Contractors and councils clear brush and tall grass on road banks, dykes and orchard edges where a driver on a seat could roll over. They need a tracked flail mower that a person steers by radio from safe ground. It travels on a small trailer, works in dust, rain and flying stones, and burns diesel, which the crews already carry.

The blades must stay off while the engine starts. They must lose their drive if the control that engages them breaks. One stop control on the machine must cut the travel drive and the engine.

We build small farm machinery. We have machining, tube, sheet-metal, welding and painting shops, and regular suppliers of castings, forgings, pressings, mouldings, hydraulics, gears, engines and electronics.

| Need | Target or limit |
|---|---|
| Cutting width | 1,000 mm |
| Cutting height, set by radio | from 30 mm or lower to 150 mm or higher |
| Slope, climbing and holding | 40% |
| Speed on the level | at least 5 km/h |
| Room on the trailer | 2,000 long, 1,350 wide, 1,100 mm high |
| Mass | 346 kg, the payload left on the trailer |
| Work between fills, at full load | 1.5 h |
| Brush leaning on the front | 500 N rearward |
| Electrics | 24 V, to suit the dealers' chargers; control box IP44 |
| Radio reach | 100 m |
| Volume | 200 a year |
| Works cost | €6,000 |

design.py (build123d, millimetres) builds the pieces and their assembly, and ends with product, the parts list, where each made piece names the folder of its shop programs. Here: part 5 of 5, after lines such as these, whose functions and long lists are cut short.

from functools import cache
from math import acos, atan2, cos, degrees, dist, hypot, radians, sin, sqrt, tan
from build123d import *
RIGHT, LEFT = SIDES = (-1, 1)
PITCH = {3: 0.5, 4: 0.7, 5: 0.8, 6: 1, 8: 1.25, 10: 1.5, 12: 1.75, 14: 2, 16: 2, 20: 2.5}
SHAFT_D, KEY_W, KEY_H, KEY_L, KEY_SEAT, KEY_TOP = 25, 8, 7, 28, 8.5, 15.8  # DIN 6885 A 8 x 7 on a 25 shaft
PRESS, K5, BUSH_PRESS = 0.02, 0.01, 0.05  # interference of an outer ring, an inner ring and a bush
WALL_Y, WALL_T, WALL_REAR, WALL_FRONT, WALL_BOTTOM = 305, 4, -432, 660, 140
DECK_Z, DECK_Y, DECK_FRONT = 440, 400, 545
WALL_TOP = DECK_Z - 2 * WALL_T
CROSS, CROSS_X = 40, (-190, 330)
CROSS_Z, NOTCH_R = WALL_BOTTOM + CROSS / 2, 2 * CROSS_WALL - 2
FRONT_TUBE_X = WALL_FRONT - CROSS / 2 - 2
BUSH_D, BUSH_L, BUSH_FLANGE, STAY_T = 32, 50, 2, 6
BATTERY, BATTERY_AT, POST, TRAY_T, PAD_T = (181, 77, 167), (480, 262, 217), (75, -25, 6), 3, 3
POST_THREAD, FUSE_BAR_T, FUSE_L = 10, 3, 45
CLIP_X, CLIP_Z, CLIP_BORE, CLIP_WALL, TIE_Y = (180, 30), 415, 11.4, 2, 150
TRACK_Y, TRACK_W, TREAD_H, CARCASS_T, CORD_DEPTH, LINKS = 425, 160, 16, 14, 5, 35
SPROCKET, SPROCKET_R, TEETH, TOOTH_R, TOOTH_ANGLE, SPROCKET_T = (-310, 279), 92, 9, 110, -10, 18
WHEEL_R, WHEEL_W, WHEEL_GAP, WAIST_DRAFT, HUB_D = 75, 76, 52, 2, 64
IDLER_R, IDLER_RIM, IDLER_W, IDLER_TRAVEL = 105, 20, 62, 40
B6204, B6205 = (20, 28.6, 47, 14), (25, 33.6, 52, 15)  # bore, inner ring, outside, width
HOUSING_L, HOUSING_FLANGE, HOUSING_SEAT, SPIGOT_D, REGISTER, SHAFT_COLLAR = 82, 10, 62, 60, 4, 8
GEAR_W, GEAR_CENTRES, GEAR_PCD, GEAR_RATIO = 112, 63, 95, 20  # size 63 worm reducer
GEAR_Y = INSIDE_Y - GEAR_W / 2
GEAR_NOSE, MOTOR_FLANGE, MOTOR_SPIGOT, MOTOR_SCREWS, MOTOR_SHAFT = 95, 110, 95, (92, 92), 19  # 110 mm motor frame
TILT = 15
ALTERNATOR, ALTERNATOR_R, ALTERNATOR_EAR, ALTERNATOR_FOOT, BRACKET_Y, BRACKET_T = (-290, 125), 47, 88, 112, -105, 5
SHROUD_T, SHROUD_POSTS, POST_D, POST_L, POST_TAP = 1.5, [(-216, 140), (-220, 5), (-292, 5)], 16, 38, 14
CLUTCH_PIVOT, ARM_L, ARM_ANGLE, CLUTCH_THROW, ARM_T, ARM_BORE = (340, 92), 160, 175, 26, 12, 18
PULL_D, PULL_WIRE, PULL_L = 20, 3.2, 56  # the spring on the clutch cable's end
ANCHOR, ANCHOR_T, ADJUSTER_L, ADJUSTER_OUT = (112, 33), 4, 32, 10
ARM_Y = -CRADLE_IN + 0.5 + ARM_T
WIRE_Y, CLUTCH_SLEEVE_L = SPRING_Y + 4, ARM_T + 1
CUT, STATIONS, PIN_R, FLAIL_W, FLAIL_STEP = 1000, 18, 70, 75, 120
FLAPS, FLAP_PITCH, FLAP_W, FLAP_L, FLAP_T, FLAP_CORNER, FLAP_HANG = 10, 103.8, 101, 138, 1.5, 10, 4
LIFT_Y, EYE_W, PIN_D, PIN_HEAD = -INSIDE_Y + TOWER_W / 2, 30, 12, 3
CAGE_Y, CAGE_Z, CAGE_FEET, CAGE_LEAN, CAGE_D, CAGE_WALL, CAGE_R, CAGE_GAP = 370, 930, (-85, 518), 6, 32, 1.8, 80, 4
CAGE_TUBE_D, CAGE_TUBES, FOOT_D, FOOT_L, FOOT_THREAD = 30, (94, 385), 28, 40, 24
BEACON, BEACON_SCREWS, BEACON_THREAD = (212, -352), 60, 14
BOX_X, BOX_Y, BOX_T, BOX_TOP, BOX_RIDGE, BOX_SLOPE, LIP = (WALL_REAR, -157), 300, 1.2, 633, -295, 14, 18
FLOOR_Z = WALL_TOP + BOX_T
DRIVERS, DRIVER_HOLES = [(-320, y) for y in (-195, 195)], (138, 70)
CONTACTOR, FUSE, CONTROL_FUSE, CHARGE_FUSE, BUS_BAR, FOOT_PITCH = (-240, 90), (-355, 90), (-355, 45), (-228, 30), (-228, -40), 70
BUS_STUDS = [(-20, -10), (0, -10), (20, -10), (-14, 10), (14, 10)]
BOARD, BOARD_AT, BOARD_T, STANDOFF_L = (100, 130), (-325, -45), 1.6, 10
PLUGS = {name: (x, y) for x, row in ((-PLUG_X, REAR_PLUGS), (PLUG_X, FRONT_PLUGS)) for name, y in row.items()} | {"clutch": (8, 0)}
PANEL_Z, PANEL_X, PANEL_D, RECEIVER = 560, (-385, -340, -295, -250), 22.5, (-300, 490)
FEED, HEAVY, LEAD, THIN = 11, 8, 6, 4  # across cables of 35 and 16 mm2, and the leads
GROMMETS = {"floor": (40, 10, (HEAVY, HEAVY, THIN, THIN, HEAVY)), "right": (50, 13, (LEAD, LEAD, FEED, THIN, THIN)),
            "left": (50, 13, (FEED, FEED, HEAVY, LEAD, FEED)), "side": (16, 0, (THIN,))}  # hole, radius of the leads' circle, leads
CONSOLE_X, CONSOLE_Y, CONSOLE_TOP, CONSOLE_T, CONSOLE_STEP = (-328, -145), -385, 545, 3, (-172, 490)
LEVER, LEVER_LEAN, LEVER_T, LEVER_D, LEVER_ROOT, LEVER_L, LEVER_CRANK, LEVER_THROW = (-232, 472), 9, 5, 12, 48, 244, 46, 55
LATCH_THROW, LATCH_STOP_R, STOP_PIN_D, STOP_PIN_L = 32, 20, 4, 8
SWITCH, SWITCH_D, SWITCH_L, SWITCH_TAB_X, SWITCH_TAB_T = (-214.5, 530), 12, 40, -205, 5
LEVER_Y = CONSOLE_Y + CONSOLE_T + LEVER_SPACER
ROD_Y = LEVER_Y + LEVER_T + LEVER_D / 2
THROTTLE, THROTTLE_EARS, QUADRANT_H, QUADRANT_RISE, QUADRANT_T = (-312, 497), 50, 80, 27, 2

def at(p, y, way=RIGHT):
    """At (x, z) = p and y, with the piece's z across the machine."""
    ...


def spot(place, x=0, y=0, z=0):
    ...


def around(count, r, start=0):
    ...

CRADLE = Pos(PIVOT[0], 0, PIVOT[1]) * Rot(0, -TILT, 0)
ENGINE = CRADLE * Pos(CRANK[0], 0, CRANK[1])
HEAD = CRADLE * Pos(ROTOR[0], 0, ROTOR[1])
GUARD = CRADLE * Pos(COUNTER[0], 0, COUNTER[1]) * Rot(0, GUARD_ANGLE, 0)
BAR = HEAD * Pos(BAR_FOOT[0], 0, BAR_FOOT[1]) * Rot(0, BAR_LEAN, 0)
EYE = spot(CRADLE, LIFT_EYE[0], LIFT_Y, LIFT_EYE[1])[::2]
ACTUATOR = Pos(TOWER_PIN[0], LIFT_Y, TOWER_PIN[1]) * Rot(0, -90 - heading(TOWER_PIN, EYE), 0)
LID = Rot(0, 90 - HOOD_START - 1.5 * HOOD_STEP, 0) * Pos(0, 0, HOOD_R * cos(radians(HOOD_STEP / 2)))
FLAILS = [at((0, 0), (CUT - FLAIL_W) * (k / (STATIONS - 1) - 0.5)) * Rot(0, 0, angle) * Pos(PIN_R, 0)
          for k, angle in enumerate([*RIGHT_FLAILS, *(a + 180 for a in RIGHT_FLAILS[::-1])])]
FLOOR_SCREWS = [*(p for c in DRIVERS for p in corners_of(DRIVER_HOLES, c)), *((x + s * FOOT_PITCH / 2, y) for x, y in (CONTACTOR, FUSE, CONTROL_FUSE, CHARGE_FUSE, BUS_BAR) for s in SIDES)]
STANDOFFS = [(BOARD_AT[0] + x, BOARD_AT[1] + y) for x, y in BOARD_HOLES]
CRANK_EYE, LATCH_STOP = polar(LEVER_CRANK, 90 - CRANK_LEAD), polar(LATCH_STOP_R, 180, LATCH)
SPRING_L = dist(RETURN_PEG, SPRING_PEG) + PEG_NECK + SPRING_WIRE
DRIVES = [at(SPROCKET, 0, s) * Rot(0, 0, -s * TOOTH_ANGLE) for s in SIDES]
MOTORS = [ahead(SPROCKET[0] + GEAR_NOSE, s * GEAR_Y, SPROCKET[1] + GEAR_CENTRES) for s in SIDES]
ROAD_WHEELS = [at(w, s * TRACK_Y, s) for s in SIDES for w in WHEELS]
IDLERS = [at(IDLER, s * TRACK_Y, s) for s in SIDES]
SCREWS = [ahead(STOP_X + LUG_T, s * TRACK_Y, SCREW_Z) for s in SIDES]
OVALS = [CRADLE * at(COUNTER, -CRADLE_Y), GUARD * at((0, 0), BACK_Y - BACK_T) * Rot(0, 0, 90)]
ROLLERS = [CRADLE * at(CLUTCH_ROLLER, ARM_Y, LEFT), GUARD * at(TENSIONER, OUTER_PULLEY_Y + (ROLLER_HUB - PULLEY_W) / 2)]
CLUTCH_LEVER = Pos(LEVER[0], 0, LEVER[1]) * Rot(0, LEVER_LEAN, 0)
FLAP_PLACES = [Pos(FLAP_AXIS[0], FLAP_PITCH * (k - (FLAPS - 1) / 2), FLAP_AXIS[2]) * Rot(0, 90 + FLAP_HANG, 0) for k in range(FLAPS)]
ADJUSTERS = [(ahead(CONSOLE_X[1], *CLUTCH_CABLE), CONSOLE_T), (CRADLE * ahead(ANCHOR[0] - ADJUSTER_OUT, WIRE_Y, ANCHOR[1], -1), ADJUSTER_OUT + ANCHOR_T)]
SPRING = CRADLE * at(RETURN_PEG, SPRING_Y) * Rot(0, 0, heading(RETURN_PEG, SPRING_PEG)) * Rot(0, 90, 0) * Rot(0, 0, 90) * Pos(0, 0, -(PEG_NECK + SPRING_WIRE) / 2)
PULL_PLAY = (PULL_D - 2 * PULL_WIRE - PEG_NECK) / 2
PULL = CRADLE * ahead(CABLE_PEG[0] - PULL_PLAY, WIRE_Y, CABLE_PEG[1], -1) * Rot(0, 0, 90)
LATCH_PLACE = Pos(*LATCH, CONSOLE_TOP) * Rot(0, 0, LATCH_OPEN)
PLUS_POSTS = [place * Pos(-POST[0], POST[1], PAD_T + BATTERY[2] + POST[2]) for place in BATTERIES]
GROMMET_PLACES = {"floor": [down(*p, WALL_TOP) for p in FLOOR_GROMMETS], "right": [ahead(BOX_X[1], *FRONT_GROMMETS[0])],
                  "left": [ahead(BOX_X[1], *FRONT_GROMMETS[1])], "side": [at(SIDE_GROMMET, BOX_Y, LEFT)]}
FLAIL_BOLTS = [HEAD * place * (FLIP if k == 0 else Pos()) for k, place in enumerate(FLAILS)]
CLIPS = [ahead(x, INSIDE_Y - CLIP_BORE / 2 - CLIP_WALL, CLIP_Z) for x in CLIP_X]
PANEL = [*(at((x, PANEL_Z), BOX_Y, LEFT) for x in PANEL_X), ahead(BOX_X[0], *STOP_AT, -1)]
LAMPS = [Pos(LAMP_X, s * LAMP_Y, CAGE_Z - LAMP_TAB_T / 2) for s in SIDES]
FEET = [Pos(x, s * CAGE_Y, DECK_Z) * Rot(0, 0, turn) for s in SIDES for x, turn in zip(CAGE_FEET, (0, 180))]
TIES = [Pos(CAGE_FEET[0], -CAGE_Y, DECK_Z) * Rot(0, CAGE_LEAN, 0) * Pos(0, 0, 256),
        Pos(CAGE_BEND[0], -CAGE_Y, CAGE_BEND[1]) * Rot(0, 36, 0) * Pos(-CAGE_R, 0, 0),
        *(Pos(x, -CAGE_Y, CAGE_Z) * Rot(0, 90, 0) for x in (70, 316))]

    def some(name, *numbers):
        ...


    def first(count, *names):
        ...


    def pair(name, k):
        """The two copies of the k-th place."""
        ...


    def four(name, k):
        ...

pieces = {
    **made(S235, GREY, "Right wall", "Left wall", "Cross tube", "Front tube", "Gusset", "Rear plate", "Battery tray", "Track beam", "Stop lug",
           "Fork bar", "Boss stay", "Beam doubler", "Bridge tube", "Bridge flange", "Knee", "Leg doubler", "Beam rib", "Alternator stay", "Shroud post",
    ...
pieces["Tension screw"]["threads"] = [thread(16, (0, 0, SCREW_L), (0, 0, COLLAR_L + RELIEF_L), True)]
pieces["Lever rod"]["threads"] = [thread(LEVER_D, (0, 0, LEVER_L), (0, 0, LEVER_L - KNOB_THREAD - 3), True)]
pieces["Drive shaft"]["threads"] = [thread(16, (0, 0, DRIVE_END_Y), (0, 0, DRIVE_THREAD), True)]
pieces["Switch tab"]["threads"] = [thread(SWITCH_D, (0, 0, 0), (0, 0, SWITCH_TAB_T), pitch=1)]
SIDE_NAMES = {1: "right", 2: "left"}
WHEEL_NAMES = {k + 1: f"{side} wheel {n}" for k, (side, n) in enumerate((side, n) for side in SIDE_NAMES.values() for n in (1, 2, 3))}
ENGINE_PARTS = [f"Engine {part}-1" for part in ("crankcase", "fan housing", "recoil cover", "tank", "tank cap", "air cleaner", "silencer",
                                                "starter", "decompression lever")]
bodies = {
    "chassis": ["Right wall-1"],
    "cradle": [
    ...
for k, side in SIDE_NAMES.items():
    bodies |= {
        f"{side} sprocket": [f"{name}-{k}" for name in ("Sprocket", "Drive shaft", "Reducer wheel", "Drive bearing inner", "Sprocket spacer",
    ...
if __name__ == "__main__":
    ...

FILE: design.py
    def hinge(name, on, place, axis=(0, 1, 0), moves=None, **more):
        return {"name": name, "type": "hinge", "on": on, "moves": moves or name, "at": spot(place), "axis": list(axis), **more}

    def belted(follower, driver, wheel, pulley, belt, **more):
        return {"follows": follower, "drive": driver, "between": [wheel, pulley], "belt": belt, **more}

    SCREW_TURNS = 360 * IDLER_TRAVEL / PITCH[16]
    joints = [
        hinge("lift", "chassis", CRADLE, (0, -1, 0), "cradle", range=[-TILT, 0.5], holds_by=["Actuator case-1", "Actuator rod-1"]),
        hinge("actuator swing", "chassis", ACTUATOR, moves="actuator"),
        {"name": "actuator stroke", "type": "slide", "on": "actuator", "moves": "actuator rod", "at": spot(ACTUATOR, z=-420),
         "axis": spot(Rot(ACTUATOR.orientation), z=-1)},
        hinge("engine", "cradle", ENGINE, moves="crankshaft"),
        hinge("alternator", "cradle", CRADLE * at(ALTERNATOR, BRACKET_Y)),
        hinge("countershaft", "cradle", OVALS[0]),
        hinge("rotor", "cradle", HEAD),
        # Forward, the blades are off, and the clutch spring keeps the lever there; pulled back, it is held by the latch.
        hinge("clutch lever", "chassis", at(LEVER, LEVER_Y), range=[-LEVER_THROW, 0], holds_by="hand"),
        hinge("latch", "chassis", LATCH_PLACE, (0, 0, 1), range=[0, LATCH_THROW], after={"clutch lever": -LEVER_THROW},
              holds_by=["Wave washer-1", "Latch-1"]),
        hinge("clutch arm", "cradle", CRADLE * at(CLUTCH_PIVOT, ARM_Y), range=[0, CLUTCH_THROW]),
        hinge("clutch roller", "clutch arm", ROLLERS[0]),
        hinge("tension roller", "cradle", ROLLERS[1]),  # its axle, like the alternator, is set in a slot and bolted; here both are fixed
        hinge("throttle", "chassis", at(THROTTLE, CONSOLE_Y), (0, -1, 0), range=[0, 105], holds_by=["Throttle body-1", "Throttle lever-1"]),
        *(hinge(f"blade {k + 1}", "rotor", HEAD * FLAILS[k // 2], slack=True, holds_by="load") for k in range(2 * STATIONS)),
        *(hinge(f"flap {k + 1}", "cradle", place, slack=True, holds_by="load") for k, place in enumerate(FLAP_PLACES)),
        *(hinge(name, "chassis", ROAD_WHEELS[k - 1]) for k, name in WHEEL_NAMES.items()),
    ]

    couples = [
        belted("countershaft", "engine", "Pulley-1", "Engine pulley-1", "Engine belt-1"),
        belted("alternator", "engine", "Alternator rotor-1", "Engine pulley-1", "Alternator belt-1"),
        belted("rotor", "countershaft", "Pulley-3", "Pulley-2", "Rotor belt-1"),
        belted("tension roller", "countershaft", "Belt roller-2", "Pulley-2", "Rotor belt-1", crossed=True),
        # Of 42 mm of cable, 27 lift the roller and the last 15 stretch the cable's spring; the ratio is the mean one
        {"follows": "clutch arm", "drive": "clutch lever", "ratio": -CLUTCH_THROW / LEVER_THROW, "cable": True},
    ]
    for k, side in SIDE_NAMES.items():
        track, sprocket = f"{side} track", f"Sprocket-{k}"
        joints += [
            hinge(track, "chassis", DRIVES[k - 1] * Pos(0, 0, TRACK_Y), moves=f"{side} sprocket"),
            hinge(f"{side} motor", "chassis", MOTORS[k - 1], (1, 0, 0)),
            # Its lock nut is run back, and tightened on the yoke after setting; here it turns with the screw
            hinge(f"{side} tension screw", "chassis", SCREWS[k - 1], (1, 0, 0), range=[0, SCREW_TURNS]),
            # Its range ends where a new track is taut; the slot is longer, for one that has stretched
            {"name": f"{side} fork", "type": "slide", "on": "chassis", "moves": f"{side} fork", "at": spot(IDLERS[k - 1]), "axis": [1, 0, 0],
             "range": [-IDLER_TRAVEL, 0]},
            hinge(f"{side} idler", f"{side} fork", IDLERS[k - 1]),
        ]
        couples += [
            {"follows": f"{side} motor", "drive": track, "ratio": GEAR_RATIO, "between": [f"Reducer worm-{k}", f"Reducer wheel-{k}"], "unit": True},
            {"follows": f"{side} fork", "drive": f"{side} tension screw", "ratio": -PITCH[16] / 360, "between": [f"Yoke nut-{k}", f"Tension screw-{k}"]},
            belted(f"{side} idler", track, f"Idler-{k}", sprocket, f"Track-{k}"),
            *(belted(WHEEL_NAMES[n], track, f"Road wheel-{n}", sprocket, f"Track-{k}") for n in range(3 * k - 2, 3 * k + 1)),
        ]

    def joined(how, copy, *others):
        return [[copy, other, how] for other in others]

    # Welds are MAG fillets. Each pair of pivot bosses is welded on one mandrel.
    joins = [
        *(j for wall in ("Right wall-1", "Left wall-1") for j in joined("weld", wall, "Cross tube-1", "Cross tube-2", "Front tube-1", "Rear plate-1")),
        *joined("weld", "Belly pan-1", "Right cradle side-1", "Left cradle side-1", "Engine bed-1", "Alternator bracket-1", "Alternator stay-1", "Hood-1"),
        *joined("weld", "Engine bed-1", "Right cradle side-1", "Left cradle side-1", "Alternator bracket-1", "Alternator stay-1", *first(4, "Bed nut")),
        *joined("weld", "Alternator bracket-1", *first(3, "Shroud post")), *joined("weld", "Belt plate-1", *first(2, "Belt keeper")),
        *joined("weld", "Belt guard-1", "Roller pocket-1"),
        *joined("weld", "Lift beam-1", "Right cradle side-1", "Alternator bracket-1", *first(2, "Lift lug")),
        *joined("weld", "Hood-1", "Right cradle side-1", "Left cradle side-1", "Pulley cover-1", *first(2, "End plate")),
        *joined("weld", "Right cradle side-1", "Boss doubler-3", "Cable anchor-1", "Pulley cover-1", "Spring peg-3", *first(3, "Belt plate nut")),
        *joined("weld", "Left cradle side-1", "Boss doubler-4"),
        *joined("weld", "Backing plate-1", "Shaft tube-1", "Jack lug-1", *first(4, "Guard spacer")),
        *joined("weld", "Rotor tube-1", "Drive stub-1", "Plain stub-1", *first(2 * STATIONS, "Flail lug"), *first(4, "Balance weight")),
        *joined("weld", "Clutch arm-1", *first(2, "Spring peg")), *joined("linked", "Spring peg-1", "Cable spring-1"),
        *joined("weld", "Bridge tube-1", *first(2, "Bridge flange")),
        *joined("weld", "Left wall-1", *first(2, "Cable clip")),
        *joined("weld", "Visor-1", *first(2, "Visor ear"), *first(4, "Rod hanger")), *joined("weld", "Push bar-1", *first(2, "Push rail")),
        *joined("weld", "Tower-1", *first(2, "Tower boss")),
        *joined("weld", "Rear plate-1", *first(4, "Box nut")), *joined("weld", "Cage tube-2", *first(2, "Lamp tab")),
        *joined("weld", "Console-1", "Quadrant-1", "Switch tab-1"), *joined("press", "Console-1", "Latch stop-1"),
        *joined("weld", "Lever plate-1", "Lever rod-1"),
        *joined("press", "Hood-1", *first(4, "Hood clinch nut")),
        *joined("press", "Electric box-1", *first(4, "Lid clinch nut"), *first(len(STANDOFFS), "Standoff"), *first(len(FLOOR_SCREWS) + 2, "Box clinch nut"),
                *first(4, "Shield standoff"), *first(2, "Floor grommet"), *first(1, "Right grommet", "Left grommet", "Side grommet")),
        *joined("glue", "Box lid-1", "Lid seal-1"),
        *joined("clamp", "Flap rod-1", *first(2, "Rod clip")), *joined("tie", "Hoop-1", *first(4, "Hoop tie")),
        *joined("tie", "Cage tube-2", "Tube tie-1"), *joined("tie", "Front tube-1", *first(2, "Front tie")),
        *(j for k in WHEEL_NAMES for j in joined("press", f"Road wheel-{k}", *pair("Wheel bearing outer", k))),
    ]
    for k, wall in zip(SIDE_NAMES, ("Right wall-1", "Left wall-1")):
        joins += [
            *joined("weld", wall, f"Boss doubler-{k}", f"Battery tray-{k}", f"Gusset-{k}", f"Knee-{k}"),
            *joined("weld", f"Boss doubler-{k}", f"Chassis boss-{k}"), *joined("weld", f"Boss doubler-{k + 2}", f"Cradle boss-{k}"),
            *joined("weld", f"Track beam-{k}", "Cross tube-1", "Cross tube-2", f"Stop lug-{k}", f"Beam doubler-{k}", f"Leg doubler-{k}",
                    f"Beam rib-{k}", f"Knee-{2 * k + 1}"),
            *joined("weld", f"Boss stay-{k}", f"Chassis boss-{k}", "Cross tube-2"),
            *joined("weld", "Cross tube-1", f"Gusset-{k}", f"Knee-{2 * k + 1}"), *joined("weld", f"Leg doubler-{k}", f"Knee-{2 * k + 2}"),
            *joined("weld", "Cross tube-2", f"Knee-{k}", f"Knee-{2 * k + 2}", f"Leg doubler-{k}"),
            *joined("weld", f"Fork yoke-{k}", f"Yoke nut-{k}", *pair("Fork bar", k)),
            *joined("weld", f"Slot cover-{k}", f"Wrap ring-{k}", *four("Cover nut", k)),
            *joined("weld", f"Socket-{k}", f"End plate-{k}", *pair("Socket nut", k)),
            *joined("weld", f"Skid-{k}", *some("Skid tab", 3 * k - 2, 3 * k - 1, 3 * k)),
            *joined("weld", f"Hoop-{k}", "Cage tube-1", "Cage tube-2", *pair("Cage foot", k)),
            *joined("press", f"Idler-{k}", *pair("Wheel bearing outer", k + 6)), *joined("press", f"Cradle boss-{k}", f"Pivot bush-{k}"),
            *joined("press", f"Drive shaft-{k}", f"Drive bearing inner-{k}", f"Spring pin-{k}"), *joined("glue", f"Battery tray-{k}", f"Battery pad-{k}"),
        ]

    # Order of assembly. Ways are where a piece comes from.
    UP, DOWN, FRONT, REAR, FROM_RIGHT, FROM_LEFT = [0, 0, 1], [0, 0, -1], [1, 0, 0], [-1, 0, 0], [0, -1, 0], [0, 1, 0]

    def way(place, x=0, y=0, z=0):
        return [round(v, 5) for v in (Rot(place.orientation) * Pos(x, y, z)).position]

    ABOVE, BELOW, AHEAD, BEHIND = way(CRADLE, z=1), way(CRADLE, z=-1), way(CRADLE, x=1), way(CRADLE, x=-1)
    OUT, IN = {1: FROM_RIGHT, 2: FROM_LEFT}, {1: FROM_LEFT, 2: FROM_RIGHT}

    def put(source, travel, *copies):
        return {"put": list(copies), "from": source, "travel": travel}

    def led(copies, *moves):
        """Along several straight moves, each a way and a length, from its place outward."""
        return {"put": copies, "path": [[round(v * length, 3) for v in source] for source, length in moves]}

    def start(*copies):
        return {"put": list(copies)}

    def group(name, *steps):
        return {"group": name, "steps": list(steps)}

    # Tracks and belts are endless: each is slipped over its wheels with the idler, roller or alternator drawn back, then tensioned
    def wound(*copies, how="wound"):
        return {"put": list(copies), "in_place": how}

    def singly(source, travel, copies):
        return [put(source, travel, copy) for copy in copies]

    def bearing(name, k):
        return f"{name} bearing inner-{k}", f"{name} bearing outer-{k}"

    def wheel(side, k, name, sleeve):
        return group(f"wheel {k}", start(name), put(IN[side], 30, *bearing("Wheel", 2 * k)), put(OUT[side], 80, sleeve),
                     put(OUT[side], 30, *bearing("Wheel", 2 * k - 1)), put(OUT[side], 15, f"Wheel spacer-{2 * k - 1}"),
                     put(IN[side], 15, f"Wheel spacer-{2 * k}"))

    frame = [start("Rear plate-1"), put(DOWN, 15, *first(4, "Box nut")), put(FROM_RIGHT, 40, "Right wall-1"), put(DOWN, 60, *first(2, "Cross tube")),
             put(FROM_LEFT, 40, "Front tube-1"), put(UP, 60, "Left wall-1")]
    for k in SIDE_NAMES:
        frame += [put(IN[k], 20, f"Boss doubler-{k}"), put(IN[k], 60, f"Chassis boss-{k}", f"Battery tray-{k}"), put(OUT[k], 80, f"Gusset-{k}", f"Knee-{k}"),
                  put(OUT[k], 40, f"Leg doubler-{k}"), put(OUT[k], 40, f"Track beam-{k}"), put(UP, 30, f"Stop lug-{k}"),
                  put(DOWN, 130, f"Beam doubler-{k}", f"Beam rib-{k}", *pair("Knee", k + 1)), put(IN[k], 20, f"Boss stay-{k}")]
    frame += [put(FROM_RIGHT, 20, *first(2, "Cable clip"))]

    running_gear = []
    for k, side in SIDE_NAMES.items():
        wheels = range(3 * k - 2, 3 * k + 1)
        running_gear += [
            group(f"{side} housing", start(f"Axle housing-{k}"), put(OUT[k], 30, *bearing("Drive", k)), put(OUT[k], 20, f"Circlip-{k}")),
            put(OUT[k], 30, f"@{side} housing"),
            put(OUT[k], 20, f"Sprocket spacer-{k}"), led([f"Sprocket-{k}"], (UP, 30), (OUT[k], 150)), put(IN[k], 280, f"Drive shaft-{k}"),
            put(way(DRIVES[k - 1], x=1), 12, f"Drive key-{k}"),
            put(OUT[k], 70, f"Sprocket key-{k}"), put(OUT[k], 35, f"Sprocket washer-{k}"), put(OUT[k], 30, f"Castle nut-{k}"),
            put(way(DRIVES[k - 1], y=1), 28, f"Spring pin-{k}"),
            group(f"{side} gearmotor", start(f"Reducer case-{k}", f"Reducer wheel-{k}", f"Reducer worm-{k}"),
                  put(FRONT, 50, f"Track motor stator-{k}", f"Track motor rotor-{k}"), put(FRONT, 260, *four("Motor screw, thread lock", k))),
            put(IN[k], 150, f"@{side} gearmotor"), *singly(OUT[k], 35, four("Housing bolt, thread lock", k)),
            group(f"{side} fork", start(f"Fork yoke-{k}"), put(REAR, 20, f"Yoke nut-{k}"), put(FRONT, 30, *pair("Fork bar", k)),
                  put(REAR, 130, f"Tension screw-{k}"), put(FRONT, 110, f"Tension lock nut-{k}")),
            put(FRONT, 500, f"@{side} fork"), put(UP, 20, f"Screw clip-{k}"),
            *(step for n in wheels for step in (wheel(k, n, f"Road wheel-{n}", f"Wheel sleeve-{n}"), put(DOWN, 130, f"@wheel {n}"))),
            wheel(k, k + 6, f"Idler-{k}", f"Idler sleeve-{k}"), put(FRONT, 180, f"@wheel {k + 6}"),
            put(FRONT, 80, *pair("Slide bush", k)),
            put(OUT[k], 165, *some("Axle bolt", *wheels), f"Idler bolt-{k}"), *singly(IN[k], 52, some("Axle nut", *wheels)), put(IN[k], 40, f"Axle nut-{k + 6}"),
        ]

    running_gear += [group("bridge", start("Bridge tube-1"), *(put(OUT[k], 20, f"Bridge flange-{k}") for k in SIDE_NAMES)), put(DOWN, 200, "@bridge"),
                     put(DOWN, 200, *first(2, "Bridge shim")),
                     *(led(some("Bridge bolt, thread lock", 4 * k - a, 4 * k - b), (IN[k], 25), (side, 30), (DOWN, 300)) for k in SIDE_NAMES for a, b,
                       side in ((3, 0, FRONT), (2, 1, REAR)))]

    rotor = [start("Rotor tube-1"), put(FROM_RIGHT, 40, "Drive stub-1"), put(FROM_LEFT, 40, "Plain stub-1"),
             *(put(way(HEAD * place, x=1), 30, *pair("Flail lug", k)) for k, place in enumerate(FLAILS, 1)),
             put(ABOVE, 20, *some("Balance weight", 1, 3)), put(BELOW, 20, *some("Balance weight", 2, 4))]
    for k, place in enumerate(FLAILS, 1):
        rotor += [group(f"flail {k}", start(f"Flail sleeve-{k}"), put(FROM_RIGHT, 15, f"Blade-{2 * k - 1}"), put(FROM_LEFT, 15, f"Blade-{2 * k}")),
                  put(way(HEAD * place, x=1), 50, f"@flail {k}"), put(way(FLAIL_BOLTS[k - 1], z=1), 42, f"Flail bolt-{k}"),
                  put(way(FLAIL_BOLTS[k - 1], z=-1), 20, f"Flail nut-{k}")]
    for k in SIDE_NAMES:
        rotor += [group(f"cover {k}", start(f"Slot cover-{k}"), put(IN[k], 20, f"Wrap ring-{k}", *four("Cover nut", k))), put(OUT[k], 150, f"@cover {k}")]

    cradle = [
        start("Engine bed-1"), put(BELOW, 30, *first(4, "Bed nut")), put(BELOW, 30, "Belly pan-1"), put(ABOVE, 120, "Alternator bracket-1", "Alternator stay-1"),
        put(FROM_RIGHT, 20, *first(3, "Shroud post")),
        put(FROM_RIGHT, 30, "Right cradle side-1"), put(FROM_LEFT, 30, "Left cradle side-1"), put(FROM_RIGHT, 120, "Lift beam-1"),
        put(ABOVE, 30, *first(2, "Lift lug")),
        put(FROM_LEFT, 20, "Cable anchor-1", *first(3, "Belt plate nut"), "Spring peg-3"), put(AHEAD, 60, "Hood-1"), put(ABOVE, 120, "Pulley cover-1"),
        *(step for k in SIDE_NAMES for step in (put(OUT[k], 20, f"Boss doubler-{k + 2}"), put(OUT[k], 30, f"Cradle boss-{k}"), put(OUT[k], 30, f"End plate-{k}"),
                                                put(OUT[k], 30, f"Socket-{k}"), put(way(BAR, x=-1), 20, *pair("Socket nut", k)))),
        put(way(HEAD * LID, z=-1), 20, *first(4, "Hood clinch nut")), *(put(OUT[k], 60, f"Pivot bush-{k}") for k in SIDE_NAMES),
        put(FROM_LEFT, 52, *first(4, "Backing bolt")),
        *(step for k in SIDE_NAMES for step in singly(IN[k], 37, some("Skid bolt", 3 * k - 2, 3 * k - 1, 3 * k))),
        group("rotor", *rotor), put(BELOW, 380, "@rotor"),
        *(step for k in SIDE_NAMES for step in (put(OUT[k], 130, f"Rotor bearing housing-{k}", f"Rotor bearing insert-{k}"),
                                                put(OUT[k], 42, *four("Rotor bearing bolt, thread lock", k)), put(AHEAD, 15, f"Bearing set screw-{k + 2}"))),
        put(FROM_LEFT, 42, *some("Oval bolt", 1, 2)), put(FROM_RIGHT, 40, "Countershaft bearing housing-1", "Countershaft bearing insert-1"),
        put(FROM_RIGHT, 25, *some("Oval nut", 1, 2)),
        group("backing", start("Backing plate-1"), put(FROM_LEFT, 20, "Shaft tube-1", *first(4, "Guard spacer")), put(FROM_RIGHT, 20, "Jack lug-1"),
              put(FROM_LEFT, 42, *some("Oval bolt", 3, 4)),
              put(FROM_RIGHT, 40, "Countershaft bearing housing-2", "Countershaft bearing insert-2"), put(FROM_RIGHT, 25, *some("Oval nut", 3, 4)),
              put(FROM_RIGHT, 20, "Roller spacer-1"), put(FROM_RIGHT, 20, "Belt roller hub-2", "Belt roller-2"),
              put(FROM_RIGHT, 115, "Tensioner bolt-1"), put(FROM_LEFT, 20, "Tensioner nut-1"),
              put(BEHIND, 20, "Jack nut-1"), put(BEHIND, 135, "Jack bolt-1")),
        put(FROM_RIGHT, 320, "@backing"), put(FROM_RIGHT, 25, *first(2, "Backing nut")),
        put(FROM_RIGHT, 480, "Countershaft-1"), put(AHEAD, 12, "Bearing set screw-1"), put(way(OVALS[1], x=1), 12, "Bearing set screw-2"),
        *singly(AHEAD, 12, some("Pulley key", 2, 3, 4)),
        put(FROM_LEFT, 50, "Pulley-1"), put(FROM_LEFT, 10, "Pulley washer-2"), put(FROM_LEFT, 32, "Pulley bolt, thread lock-2"),
        put(FROM_RIGHT, 50, *some("Pulley", 2, 3)), put(FROM_RIGHT, 10, *some("Pulley washer", 3, 4)),
        put(FROM_RIGHT, 32, *some("Pulley bolt, thread lock", 3, 4)), wound("Rotor belt-1"),
        put(FROM_LEFT, 30, "Guard bolt-1"), group("guard", start("Belt guard-1"), put(way(GUARD, z=-1), 20, "Roller pocket-1")),
        put(FROM_RIGHT, 120, "@guard"), put(FROM_RIGHT, 25, *first(3, "Guard washer")),
        put(FROM_RIGHT, 25, *first(3, "Guard nut")),
        group("adjuster", start("Cable adjuster-2"), put(AHEAD, 30, "Adjuster lock nut-1")), put(BEHIND, 26, "@adjuster"), put(AHEAD, 23, "Adjuster nut-2"),
        put(FROM_RIGHT, 40, "Clutch pivot bolt-1"), led(["Clutch sleeve-1"], (FROM_LEFT, 100), (ABOVE, 400)),
        group("clutch arm", start("Clutch arm-1"), put(FROM_LEFT, 15, *first(2, "Spring peg")),
              put(FROM_LEFT, 20, "Belt roller hub-1", "Belt roller-1"), put(FROM_LEFT, 62, "Clutch roller bolt, thread lock-1")),
        led(["@clutch arm"], (FROM_LEFT, 100), (ABOVE, 400)), put(FROM_LEFT, 25, "Clutch washer-1"), put(FROM_LEFT, 25, "Clutch nut-1"),
        put(ABOVE, 300, *ENGINE_PARTS, "Engine crankshaft-1"),
        led(some("Engine bolt, thread lock", 1, 2), (ABOVE, 75), (FROM_RIGHT, 500)),
        led(some("Engine bolt, thread lock", 3, 4), (ABOVE, 32), (AHEAD, 150), (ABOVE, 500)),
        put(FROM_LEFT, 40, "Clutch spring-1"), led(["Cable spring-1"], (AHEAD, PULL_PLAY), (FROM_LEFT, 100), (ABOVE, 500)),
        put(BEHIND, 120, "Alternator case-1", "Alternator rotor-1"), put(FROM_RIGHT, 25, *first(2, "Alternator bolt, thread lock")),
        put(FROM_LEFT, 25, "Alternator bolt, thread lock-3"),
        put(AHEAD, 12, "Pulley key-1"), put(FROM_RIGHT, 70, "Engine pulley-1"), put(FROM_RIGHT, 10, "Pulley washer-1"),
        put(FROM_RIGHT, 32, "Pulley bolt, thread lock-1"),
        wound("Alternator belt-1"), wound("Engine belt-1"), led(["Alternator shroud-1"], (FROM_RIGHT, POST_L), (BEHIND, 300)),
        put(FROM_RIGHT, 15, *first(3, "Shroud bolt, thread lock")),
        group("belt plate", start("Belt plate-1"), put(FROM_LEFT, 15, *first(2, "Belt keeper"))), put(FROM_RIGHT, 90, "@belt plate"),
        put(FROM_RIGHT, 15, *first(3, "Belt plate bolt, thread lock")),
        put(way(HEAD * LID, z=1), 20, "Hood lid-1"), put(way(HEAD * LID, z=1), 15, *first(4, "Hood lid bolt, thread lock")),
        *(step for k in SIDE_NAMES for tabs in [range(3 * k - 2, 3 * k + 1)] for step in (
            group(f"skid {k}", start(f"Skid-{k}"), put(OUT[k], 60, *some("Skid tab", *tabs))), led([f"@skid {k}"], (OUT[k], 32), (BELOW, 300)),
            put(OUT[k], 28, *some("Skid washer", *tabs)), put(OUT[k], 25, *some("Skid nut", *tabs)))),
    ]

    RECEIVER_FIXINGS = [len(FLOOR_SCREWS) + k for k in (1, 2)]
    order = [
        *frame, *running_gear,
        group("tower", start("Tower-1"), put(REAR, 70, *first(2, "Tower boss")), put(FROM_LEFT, 30, *first(4, "Tower bolt")),
              put(FRONT, 14, "Tower screw-1"), put(REAR, 15, "Tower screw nut-1"),
              put(DOWN, 450, "Actuator case-1", "Actuator rod-1"), put(FROM_RIGHT, 95, "Tower pin-1"), put(FRONT, 20, "Pin clip-1")),
        put(FROM_LEFT, 60, "@tower"), put(FROM_RIGHT, 20, *first(4, "Tower washer")), put(FROM_RIGHT, 20, *first(4, "Tower nut")),
        group("cradle", *cradle), led(["@cradle"], (FRONT, 55), (AHEAD, 65), (UP, 800)),
        *(put(OUT[k], 120, f"Pivot pin-{k}") for k in SIDE_NAMES), put(UP, 62, *first(2, "Pivot bolt")), put(DOWN, 20, *first(2, "Pivot nut")),
        put(ABOVE, 15, *first(2, "Grease nipple")),
        led(["Lift pin-1"], (FROM_RIGHT, 64), (DOWN, 200)), put(BEHIND, 20, "Pin clip-2"), wound("Track-1"), wound("Track-2"),
        *(step for k in SIDE_NAMES for step in (
            group(f"battery {k}", start(f"Battery-{k}"), put(UP, 175, f"Battery strap-{k}"), put(UP, 20, *pair("Strap bolt", k))),
            led([f"Battery pad-{k}"], (UP, 130), (REAR, 110), (UP, 300)), led([f"@battery {k}"], (UP, 130), (REAR, 110), (UP, 500)),
            *singly(DOWN, 15, pair("Strap nut", k)))),
        *(led([f"Terminal {name}-{k}"], (UP, up), (REAR, back), (UP, 400)) for k, back in ((1, 110), (2, 60))
          for name, up in (("fuse", 20), ("washer", 25), ("screw", 35))),
        group("box", start("Electric box-1"), put(DOWN, 15, *first(len(FLOOR_SCREWS), "Box clinch nut"), *first(len(STANDOFFS), "Standoff")),
              put(FROM_RIGHT, 10, *some("Box clinch nut", *RECEIVER_FIXINGS)),
              put(REAR, 10, *some("Lid clinch nut", 1, 2)), put(FRONT, 10, *some("Lid clinch nut", 3, 4)),
              put(REAR, 15, *first(4, "Shield standoff")), put(FRONT, 10, "Heat shield-1"), put(FRONT, 12, *first(4, "Shield screw, thread lock")),
              put(DOWN, 10, *first(2, "Floor grommet")), put(FRONT, 10, "Right grommet-1", "Left grommet-1"), put(FROM_LEFT, 10, "Side grommet-1"),
              put(UP, 210, *first(2, "Motor driver"), *first(1, "Contactor", "Main fuse", "Control fuse", "Alternator fuse", "Bus bar", "Control board")),
              put(UP, 12, *first(len(FLOOR_SCREWS), "Unit screw"), *first(len(STANDOFFS), "Board screw")),
              put(FROM_LEFT, 10, "Receiver-1"), put(FROM_LEFT, 12, *some("Unit screw", *RECEIVER_FIXINGS))),
        put(UP, 60, "@box"), put(UP, 20, *first(4, "Box bolt, thread lock")),
        put(FROM_LEFT, 50, *first(1, "Isolator", "Voltage display", "Start switch", "Charging socket")), put(REAR, 50, "Stop button-1"),
        put(FROM_RIGHT, 50, *first(4, "Panel nut")), put(FRONT, 50, "Panel nut-5"),
        group("lid", start("Box lid-1"), put(DOWN, 60, "Lid seal-1")), put(UP, 40, "@lid"),
        put(FRONT, 12, *some("Lid screw, thread lock", 1, 2)), put(REAR, 12, *some("Lid screw, thread lock", 3, 4)),
        group("console", start("Console-1"), put(FROM_RIGHT, 20, "Quadrant-1"), put(FROM_LEFT, 45, "Switch tab-1"), put(UP, 10, "Latch stop-1"),
              put(UP, 20, *first(2, "Console bolt")), put(REAR, 45, "Clutch switch-1"), put(FRONT, 27, "Switch nut-1"),
              put(REAR, 50, "Throttle body-1", "Throttle lever-1"),
              put(FROM_RIGHT, 20, *first(2, "Throttle bolt")), put(FROM_LEFT, 15, *first(2, "Throttle nut")),
              group("lever", start("Lever plate-1"), put(FROM_LEFT, 15, "Lever rod-1")), led(["@lever"], (REAR, 30), (UP, 100)),
              put(FROM_RIGHT, 10, "Lever washer-1"), put(FRONT, 120, "Lever spacer-1"), put(FROM_RIGHT, 40, "Lever bolt-1"),
              put(FROM_LEFT, 25, "Lever sleeve-1"),
              put(FROM_LEFT, 25, "Lever washer-2"), put(FROM_LEFT, 25, "Lever nut-1"),
              put(way(CLUTCH_LEVER, z=1), 28, "Lever knob-1"), put(FRONT, 34, "Cable adjuster-1"), put(REAR, 32, "Adjuster nut-1"),
              put(UP, 10, "Latch-1"), put(UP, 10, "Wave washer-1"), put(UP, 20, "Latch bolt-1"), put(DOWN, 15, "Latch nut-1")),
        put(UP, 30, "@console"), put(DOWN, 15, *first(2, "Console nut")),
        put(UP, 20, "Beacon-1", "Beacon lens-1"), put(DOWN, 18, *first(2, "Beacon screw")),
        group("cage", start("Hoop-1"), put(FROM_LEFT, 30, *first(2, "Cage tube")), put(FROM_LEFT, 30, "Hoop-2"),
              *(put(way(place * Rot(0, CAGE_LEAN, 0), z=-1), 45, f"Cage foot-{k}") for k, place in enumerate(FEET, 1)), put(FRONT, 20, *first(2, "Lamp tab"))),
        put(UP, 520, "@cage"), put(DOWN, 28, *first(4, "Cage bolt, thread lock")),
        *(put(DOWN, 20, f"Lamp-{k}", f"Lamp lens-{k}") for k in SIDE_NAMES), put(UP, 20, *first(2, "Lamp nut")),
        wound(*first(4, "Hoop tie"), "Tube tie-1", *first(2, "Front tie"), how="tied"),
        group("visor", start("Visor-1"), put(BELOW, 40, *first(2, "Visor ear"), *first(4, "Rod hanger"))), put(ABOVE, 50, "@visor"),
        put(ABOVE, 20, *first(3, "Visor bolt")), put(BELOW, 15, *first(3, "Visor nut")),
        *(step for k in SIDE_NAMES for step in (put(IN[k], 28, f"Ear bolt-{k}"), put(OUT[k], 20, f"Ear nut-{k}"))),
        put(DOWN, 40, *first(FLAPS, "Flap")), put(FROM_LEFT, 1140, "Flap rod-1"), *(put(OUT[k], 15, f"Rod washer-{k}") for k in SIDE_NAMES),
        put(BEHIND, 30, *first(2, "Rod clip")),
        group("push bar", start("Push bar-1"), put(way(BAR, z=-1), 280, "Push rail-2"), put(way(BAR, z=-1), 160, "Push rail-1")),
        put(way(BAR, z=1), 100, "@push bar"),
        put(way(BAR, x=-1), 10, *first(4, "Set lock nut")), put(way(BAR, x=-1), 20, *first(4, "Set bolt")),
    ]

    # Supply rails:
    #   24 V battery, 300 A: two 12 V 20 Ah blocks in series, each with a 300 A fuse on its plus post, on 35 mm2. Plus goes by the isolator to the starter,
    #     the main fuse and the control fuse. Minus goes to the bus bar, where each driver, the engine and the board have a stud of their own.
    #   28 V charge, 100 A: alternator, 125 A fuse, the battery's side of the isolator; so it never runs without its battery.
    #   24 V traction, 172 A rated and 240 A peak: 250 A main fuse, 300 A contactor, two drivers (86 A rated and 120 A peak each, on 16 mm2),
    #     three 16 mm2 phases and a Hall lead to each motor. The controller ramps the speed, and limits braking to 80 N m a side.
    #   24 V control, 10 A: 20 A control fuse, 1.25 mm2 rated 105 C, then the board's own fuse; lamps, beacon, display and charging socket.
    #   24 V stop loop, 8 A: through the stop button and the key switch to the contactor's coil, both brakes, the fuel solenoid, the alternator's field,
    #     the clutch switch, and the lift's two relays, coils and contacts. Button, key or isolator cuts the drives and the lift, lets the brakes fall in
    #     and stops the diesel. The key's start contact reaches the starter through a relay that the clutch switch closes only with the blades off.
    #   5 V, 0.5 A: the board's converter; controller, receiver (S.BUS) and the actuator's potentiometer. The controller gives each driver a 1 to 2 ms pulse.

    def on(body, place, *points):
        return [(body, spot(place, *p)) for p in points]

    def engine(*points):
        return on("cradle", ENGINE, *points)

    def cable(d, *points, finish="black rubber"):
        """Through points of the chassis, or of the body named with them."""
        bodies, places = zip(*(p if isinstance(p[0], str) else ("chassis", p) for p in points))
        steps = [(Vector(b) - Vector(a)).normalized() for a, b in zip(places, places[1:])]
        ways = [(a + b).normalized() for a, b in zip(steps[:1] + steps, steps + steps[-1:])]
        return {"d": d, "finish": finish, "through": [[body, [round(v, 2) for v in place], [round(v, 3) for v in w]] for body, place,
                                                      w in zip(bodies, places, ways)]}

    def rising(x, y, z, high=20):
        return (x, y, z), (x, y, z + high)

    def plug(name):
        return rising(BOARD_AT[0] + PLUGS[name][0], BOARD_AT[1] + PLUGS[name][1], WALL_TOP + STANDOFF_L + BOARD_T, 35)

    def driver(s, k):
        """Terminals from the middle outward: three phases, Hall sensors, signal, plus and minus."""
        return rising(DRIVERS[0][0] + 50, s * (DRIVERS[1][1] + 12 * (k - 3)), FLOOR_Z + 44)

    def stud(centre, x, z):
        return rising(centre[0] + x, centre[1], FLOOR_Z + z)

    def bus(k):
        return rising(BUS_BAR[0] + BUS_STUDS[k][0], BUS_BAR[1] + BUS_STUDS[k][1], FLOOR_Z + 36)

    def panel(k, x=0, depth=45):
        return [spot(PANEL[k], x, 0, -depth - back) for back in (25, 0)]

    def grommet(kind, k, copy=0):
        """Through the k-th hole, out of the box."""
        _, circle, leads = GROMMETS[kind]
        return [spot(GROMMET_PLACES[kind][copy], *around(len(leads), circle)[k], z) for z in (-18, 0, 15)]

    def motor_end(s, k):
        x, z = SPROCKET[0] + GEAR_NOSE + 140 - 8 * k, SPROCKET[1] + GEAR_CENTRES + 58
        return (x - 60, s * (150 + 3 * k), z - 25), (x, s * (GEAR_Y - 55), z), (x, s * (GEAR_Y - 25), z)

    def post(s, x):
        return BATTERY_AT[0] + x * POST[0], s * (BATTERY_AT[1] + POST[1]), BATTERY_AT[2] + PAD_T + BATTERY[2] + POST[2]

    def tied(place, d=CAGE_D):
        return spot(place, d / 2 + 4)

    (FUSE_IN, FUSE_OUT), (CONTROL_IN, CONTROL_OUT), (CHARGE_IN, CHARGE_OUT) = ([stud(c, s * 19, 36) for s in SIDES] for c in (FUSE, CONTROL_FUSE, CHARGE_FUSE))
    MAIN_IN, MAIN_OUT = (stud(CONTACTOR, s * 13, 72) for s in SIDES)
    LINK_X = FRONT_TUBE_X - CROSS / 2 - FEED / 2
    LINK = [(624, -238, 385), (628, -240, 300), (616, -238, 215), *((LINK_X, y - TIE_Y, CROSS_Z) for y in (-35, -5, 15))]
    SOLENOID = engine((-215, 40, 70), (-171, 40, 70))
    SHEATH = [spot(ADJUSTERS[0][0], z=12), (-112, -358, 502), (-75, -310, 490), (-10, -205, 430),
              *on("cradle", CRADLE, (-190, -183, 125), (-135, -176, 58), (-40, WIRE_Y, ANCHOR[1] + 3)), ("cradle", spot(ADJUSTERS[1][0], z=12))]
    PHASES, HALL, BRAKE = (0, 1, 4), 2, 3  # holes of the floor grommets
    cables = [
        cable(FEED, spot(PLUS_POSTS[0], -FUSE_L, -3, 11), *LINK, *((x, -y, z) for x, y, z in LINK[:0:-1]), (605, 238, 385), post(LEFT, 1), finish="red rubber"),
        cable(FEED, spot(PLUS_POSTS[1], -FUSE_L, -3, 11), (320, 242, 410), *(spot(place, z=z) for place in CLIPS for z in (25, 0, -25)), (-70, 272, 475),
              *grommet("left", 0)[::-1], (-260, 215, 540), (-350, 180, 562), *panel(0, -5), finish="red rubber"),
        cable(FEED, *FUSE_IN, (-390, 150, 548), *panel(0, 5), finish="red rubber"),
        cable(FEED, *FUSE_IN, (-330, 135, 545), (-240, 235, 520), *grommet("left", 1), (-85, 215, 480), (-60, 110, 430), *SOLENOID, finish="red rubber"),
        cable(FEED, *FUSE_OUT, (-295, 90, 556), *MAIN_IN[::-1], finish="red rubber"),
        cable(HEAVY, *FUSE_IN, (FUSE[0] - 19, (FUSE[1] + CONTROL_FUSE[1]) / 2, 512), *CONTROL_IN[::-1], finish="red rubber"),
        *(cable(HEAVY, *MAIN_OUT, (-240, 45 + s * 105, 570), *driver(s, 5)[::-1], finish="red rubber") for s in SIDES),
        cable(FEED, post(RIGHT, -1), (330, -250, 412), (215, -280, 436), (170, -298, 453), (130, -313, 462), (41, -315, 496), (-42, -305, 507),
              *grommet("right", 2)[::-1], (-222, -210, 540), (-228, -105, 545), *bus(1)[::-1]),
        cable(HEAVY, *driver(RIGHT, 6), (-258, -140, 555), *bus(0)[::-1]),
        cable(HEAVY, *driver(LEFT, 6), (-270, 150, 580), (-250, 30, 560), *bus(3)[::-1]),
        cable(FEED, *bus(4), (-200, 30, 555), (-205, 170, 545), (-212, 238, 490), *grommet("left", 4), (-95, 215, 455), (-65, 110, 395),
              *engine((-225, 45, 25), (-180, 45, 20))),
        cable(HEAVY, *on("cradle", CRADLE * at(ALTERNATOR, BRACKET_Y, LEFT), (25, 0, 154), (25, 0, 185)), *on("cradle", CRADLE, (-300, 125, 175)),
              (-90, 195, 470), *grommet("left", 2)[::-1], (-205, 190, 525), (-205, 75, 535), *CHARGE_OUT[::-1], finish="red rubber"),
        cable(HEAVY, *CHARGE_IN, (-285, 75, 565), (-355, 170, 572), *panel(0, -5), finish="red rubber"),
        cable(HEAVY, *on("cradle", CRADLE * at(ALTERNATOR, BRACKET_Y, LEFT), (-25, -25, 140), (-25, -25, 175)),
              *engine((-215, 88, -20), (-165, 50, -45), (-110, 40, -45))),
        cable(THIN, *engine((-150, 20, 91), (-155, 24, 106), (-205, 70, 90)), *on("cradle", CRADLE * at(ALTERNATOR, BRACKET_Y, LEFT), (-10, -30, 175), (-10, -30, 140))),
        *(cable(HEAVY if k < 3 else THIN, *driver(s, k), (-240, s * (152 + 8 * k), 528), *grommet("floor", hole, copy), *motor_end(s, k))
          for copy, s in enumerate(SIDES) for k, hole in enumerate((*PHASES, HALL))),
        *(cable(THIN, *plug(f"{side} brake"), (-245, s * 60 - 20, 535), *grommet("floor", BRAKE, k - 1), *motor_end(s, 4))
          for s, (k, side) in zip(SIDES, SIDE_NAMES.items())),
        *(cable(THIN, *plug(f"{side} driver"), (-320, s * 140, 530), *driver(s, 4)[::-1]) for s, side in zip(SIDES, SIDE_NAMES.values())),
        cable(THIN, *plug("supply"), (-352, 24, 512), *CONTROL_OUT[::-1], finish="red rubber"),
        cable(THIN, *plug("supply"), (-290, -25, 535), *bus(2)[::-1]),
        cable(THIN, *plug("contactor"), (-255, 20, 490), (CONTACTOR[0], CONTACTOR[1] - 26, FLOOR_Z + 30)),
        *(cable(THIN, *plug(name), (PANEL_X[k] - 15, 90, 578), *panel(k, 0, depth)) for name, k,
          depth in (("display", 1, 35), ("key", 2, 45), ("charger", 3, 35))),
        cable(THIN, *plug("stop"), (-345, -70, 530), *panel(4)),
        cable(THIN, *plug("clutch"), (-240, -190, 515), *grommet("right", 4), (-112, -272, 488), (-140, -318, 520), (-160, ROD_Y + 10, SWITCH[1]),
              (SWITCH[0] + SWITCH_L, ROD_Y, SWITCH[1])),
        cable(THIN, *plug("receiver"), (-300, 30, 525), (-205, 130, 510), *grommet("side", 0),
              (-235, BOX_Y + 30, RECEIVER[1]), (RECEIVER[0] + 27, BOX_Y + 14, RECEIVER[1])),
        cable(LEAD, *plug("engine"), (-200, 60, 520), (-200, 220, 490), *grommet("left", 3), (-90, 215, 455), (-70, 90, 450),
              *engine((-200, 20, 110), (-150, 20, 91))),
        cable(THIN, *engine((-150, 0, 91), (-125, -50, 108), (-70, -103, 96), (40, -106, 88), (100, -92, 95), (122, -60, 95))),
        cable(LEAD, *plug("lift"), (-235, -200, 500), *grommet("right", 0), (-40, -240, 490), (25, -232, 530), (33, -232, 600),
              *on("actuator", ACTUATOR, (-15, 12, -68))),
        cable(THIN, *plug("beacon"), (-225, -195, 490), *grommet("right", 3), (-42, -312, 494), (41, -326, 486), (118, -335, 455),
              (BEACON[0] - 50, BEACON[1], DECK_Z + 12)),
        cable(LEAD, *plug("lamps"), (-215, -200, 510), *grommet("right", 1), (-80, -285, 515), (-45, -320, 589), (-42, -350, 650), tied(TIES[0]),
              (-22, -CAGE_Y, 830), *map(tied, TIES[1:3]),
              (190, -CAGE_Y, 898), tied(TIES[3]), (345, -325, 898), spot(LAMPS[0], -33, -24, -48)),
        cable(LEAD, spot(LAMPS[0], -33, 24, -48), (360, -200, 885), (CAGE_TUBES[1], -20, CAGE_Z - CAGE_TUBE_D / 2 - 4), (360, 200, 885),
              spot(LAMPS[1], -33, -24, -48)),

        # Sheathed cables of the throttle and the belt clutch. The clutch's wire has a swaged nipple at the lever and an eye on its spring; plain ends
        cable(5, (THROTTLE[0] + 16, CONSOLE_Y - 7, THROTTLE[1] + 6), (-255, -393, 508), (-128, -393, 526), (-60, -390, 519), (-20, -320, 515), (0, -200, 470),
              *engine((-120, -122, 85), (0, -114, 92), (100, -112, 72), (126, -88, 58), (122, -60, 55))),
        cable(5, *SHEATH),
        cable(2, *on("clutch lever", CLUTCH_LEVER, (CRANK_EYE[0], LEVER_Y + LEVER_T + 1, CRANK_EYE[1])),
              *(spot(ADJUSTERS[0][0], z=z) for z in (-ADJUSTER_L - 4, -ADJUSTER_L, 0)), *SHEATH,
              ("cradle", spot(ADJUSTERS[1][0], z=-ADJUSTER_L)),
              *on("clutch arm", PULL, (0, 0, PULL_L + PULL_D / 2)), finish="steel"),
    ]

    def at_work(lift, travel, turns):
        """The head's angle, the way covered, and the engine's turns; the flaps hang plumb."""
        wound_on = degrees(travel / (SPROCKET_R + CORD_DEPTH))
        return {"lift": lift, "roll": travel, "right track": wound_on, "left track": wound_on, "engine": -360 * turns,
                **{f"flap {k + 1}": lift for k in range(FLAPS)}}

    def seats(*points, size="JS6"):
        return {"general": "ISO 2768-mK", "features": [{"at": point, "size": size, "ra": 1.6} for point in points]}

    product = {
        "name": "Tracked remote flail mower",
        "yearly": 200,
        "pieces": pieces,
        "bodies": bodies,
        "joins": joins,
        "joints": joints,
        "loops": [{"between": ["actuator rod", "cradle"], "at": [EYE[0], LIFT_Y, EYE[1]], "axis": [0, 1, 0]}],
        "couples": couples,
        "stops": [{"joint": "latch", "at": angle, "between": ["Latch-1", "Latch stop-1"]} for angle in (0, LATCH_THROW)],
        "drives": [
            *({"joint": f"{side} track", "by": [f"Track motor stator-{k}", f"Track motor rotor-{k}"], "rated": 92, "peak": 125, "speed": 990,
               "brake": True} for k, side in SIDE_NAMES.items()),
            # The actuator has no brake: its lead screw locks itself
            {"joint": "lift", "by": ["Actuator case-1", "Actuator rod-1"], "rated": 900, "peak": 1100, "speed": 2.4, "brake": True},
            {"joint": "engine", "by": ["Engine crankcase-1", "Engine crankshaft-1"], "rated": 27, "peak": 29, "speed": 18000},
        ],
        "rolls": {"along": [1, 0, 0], "wheels": []},  # no wheel meets the ground: it runs on the tracks
        "springs": [{"copy": "Clutch spring-1", "from": ["clutch arm", spot(SPRING)], "to": ["cradle", spot(SPRING, z=SPRING_L)]}],
        "tolerances": {
            **{name: seats(*([(B6204[2] - PRESS) / 2, 0, s * (width - B6204[3]) / 2] for s in SIDES)) for name,
               width in (("Road wheel", WHEEL_W), ("Idler", IDLER_W))},
            "Axle housing": seats([B6205[2] / 2, 0, HOUSING_SEAT + B6205[3] / 2], size="H7"),
            "Drive shaft": seats([(SHAFT_D + K5) / 2, 0, WALL_Y + HOUSING_SEAT + B6205[3] / 2], size="js6"),
            "Cradle boss": seats([(BUSH_D - BUSH_PRESS) / 2, 0, BUSH_L / 2], size="JS7"),
        },
        "cables": cables,
        "order": order,
        "show": [
            {"light": True, "move": {"throttle": 100, "clutch lever": -LEVER_THROW}, "seconds": 0.7},
            {"move": {"latch": LATCH_THROW}, "seconds": 0.3},
            {"move": at_work(-14, 0, 2), "seconds": 1.3, "steady": True},
            {"move": at_work(-14, 700, 7), "seconds": 2.6, "steady": True},
            {"move": at_work(0, 700, 9), "seconds": 1.2, "steady": True},
        ],
        # The watts are the mean electric draw. The ip is the box's: welded seams, a foam seal under the lid, and grommets that grip each lead.
        "spec": {"size": [None, 1220, None], "grams": 346000, "volts": 24, "watts": 1300, "ip": 44,
                 "loads": [{"on": "Push bar-1", "newtons": 500, "way": REAR},
                           *({"joint": f"{side} track", "newton_metres": 125} for side in SIDE_NAMES.values()), {"joint": "rotor", "newton_metres": 29}]},
    }
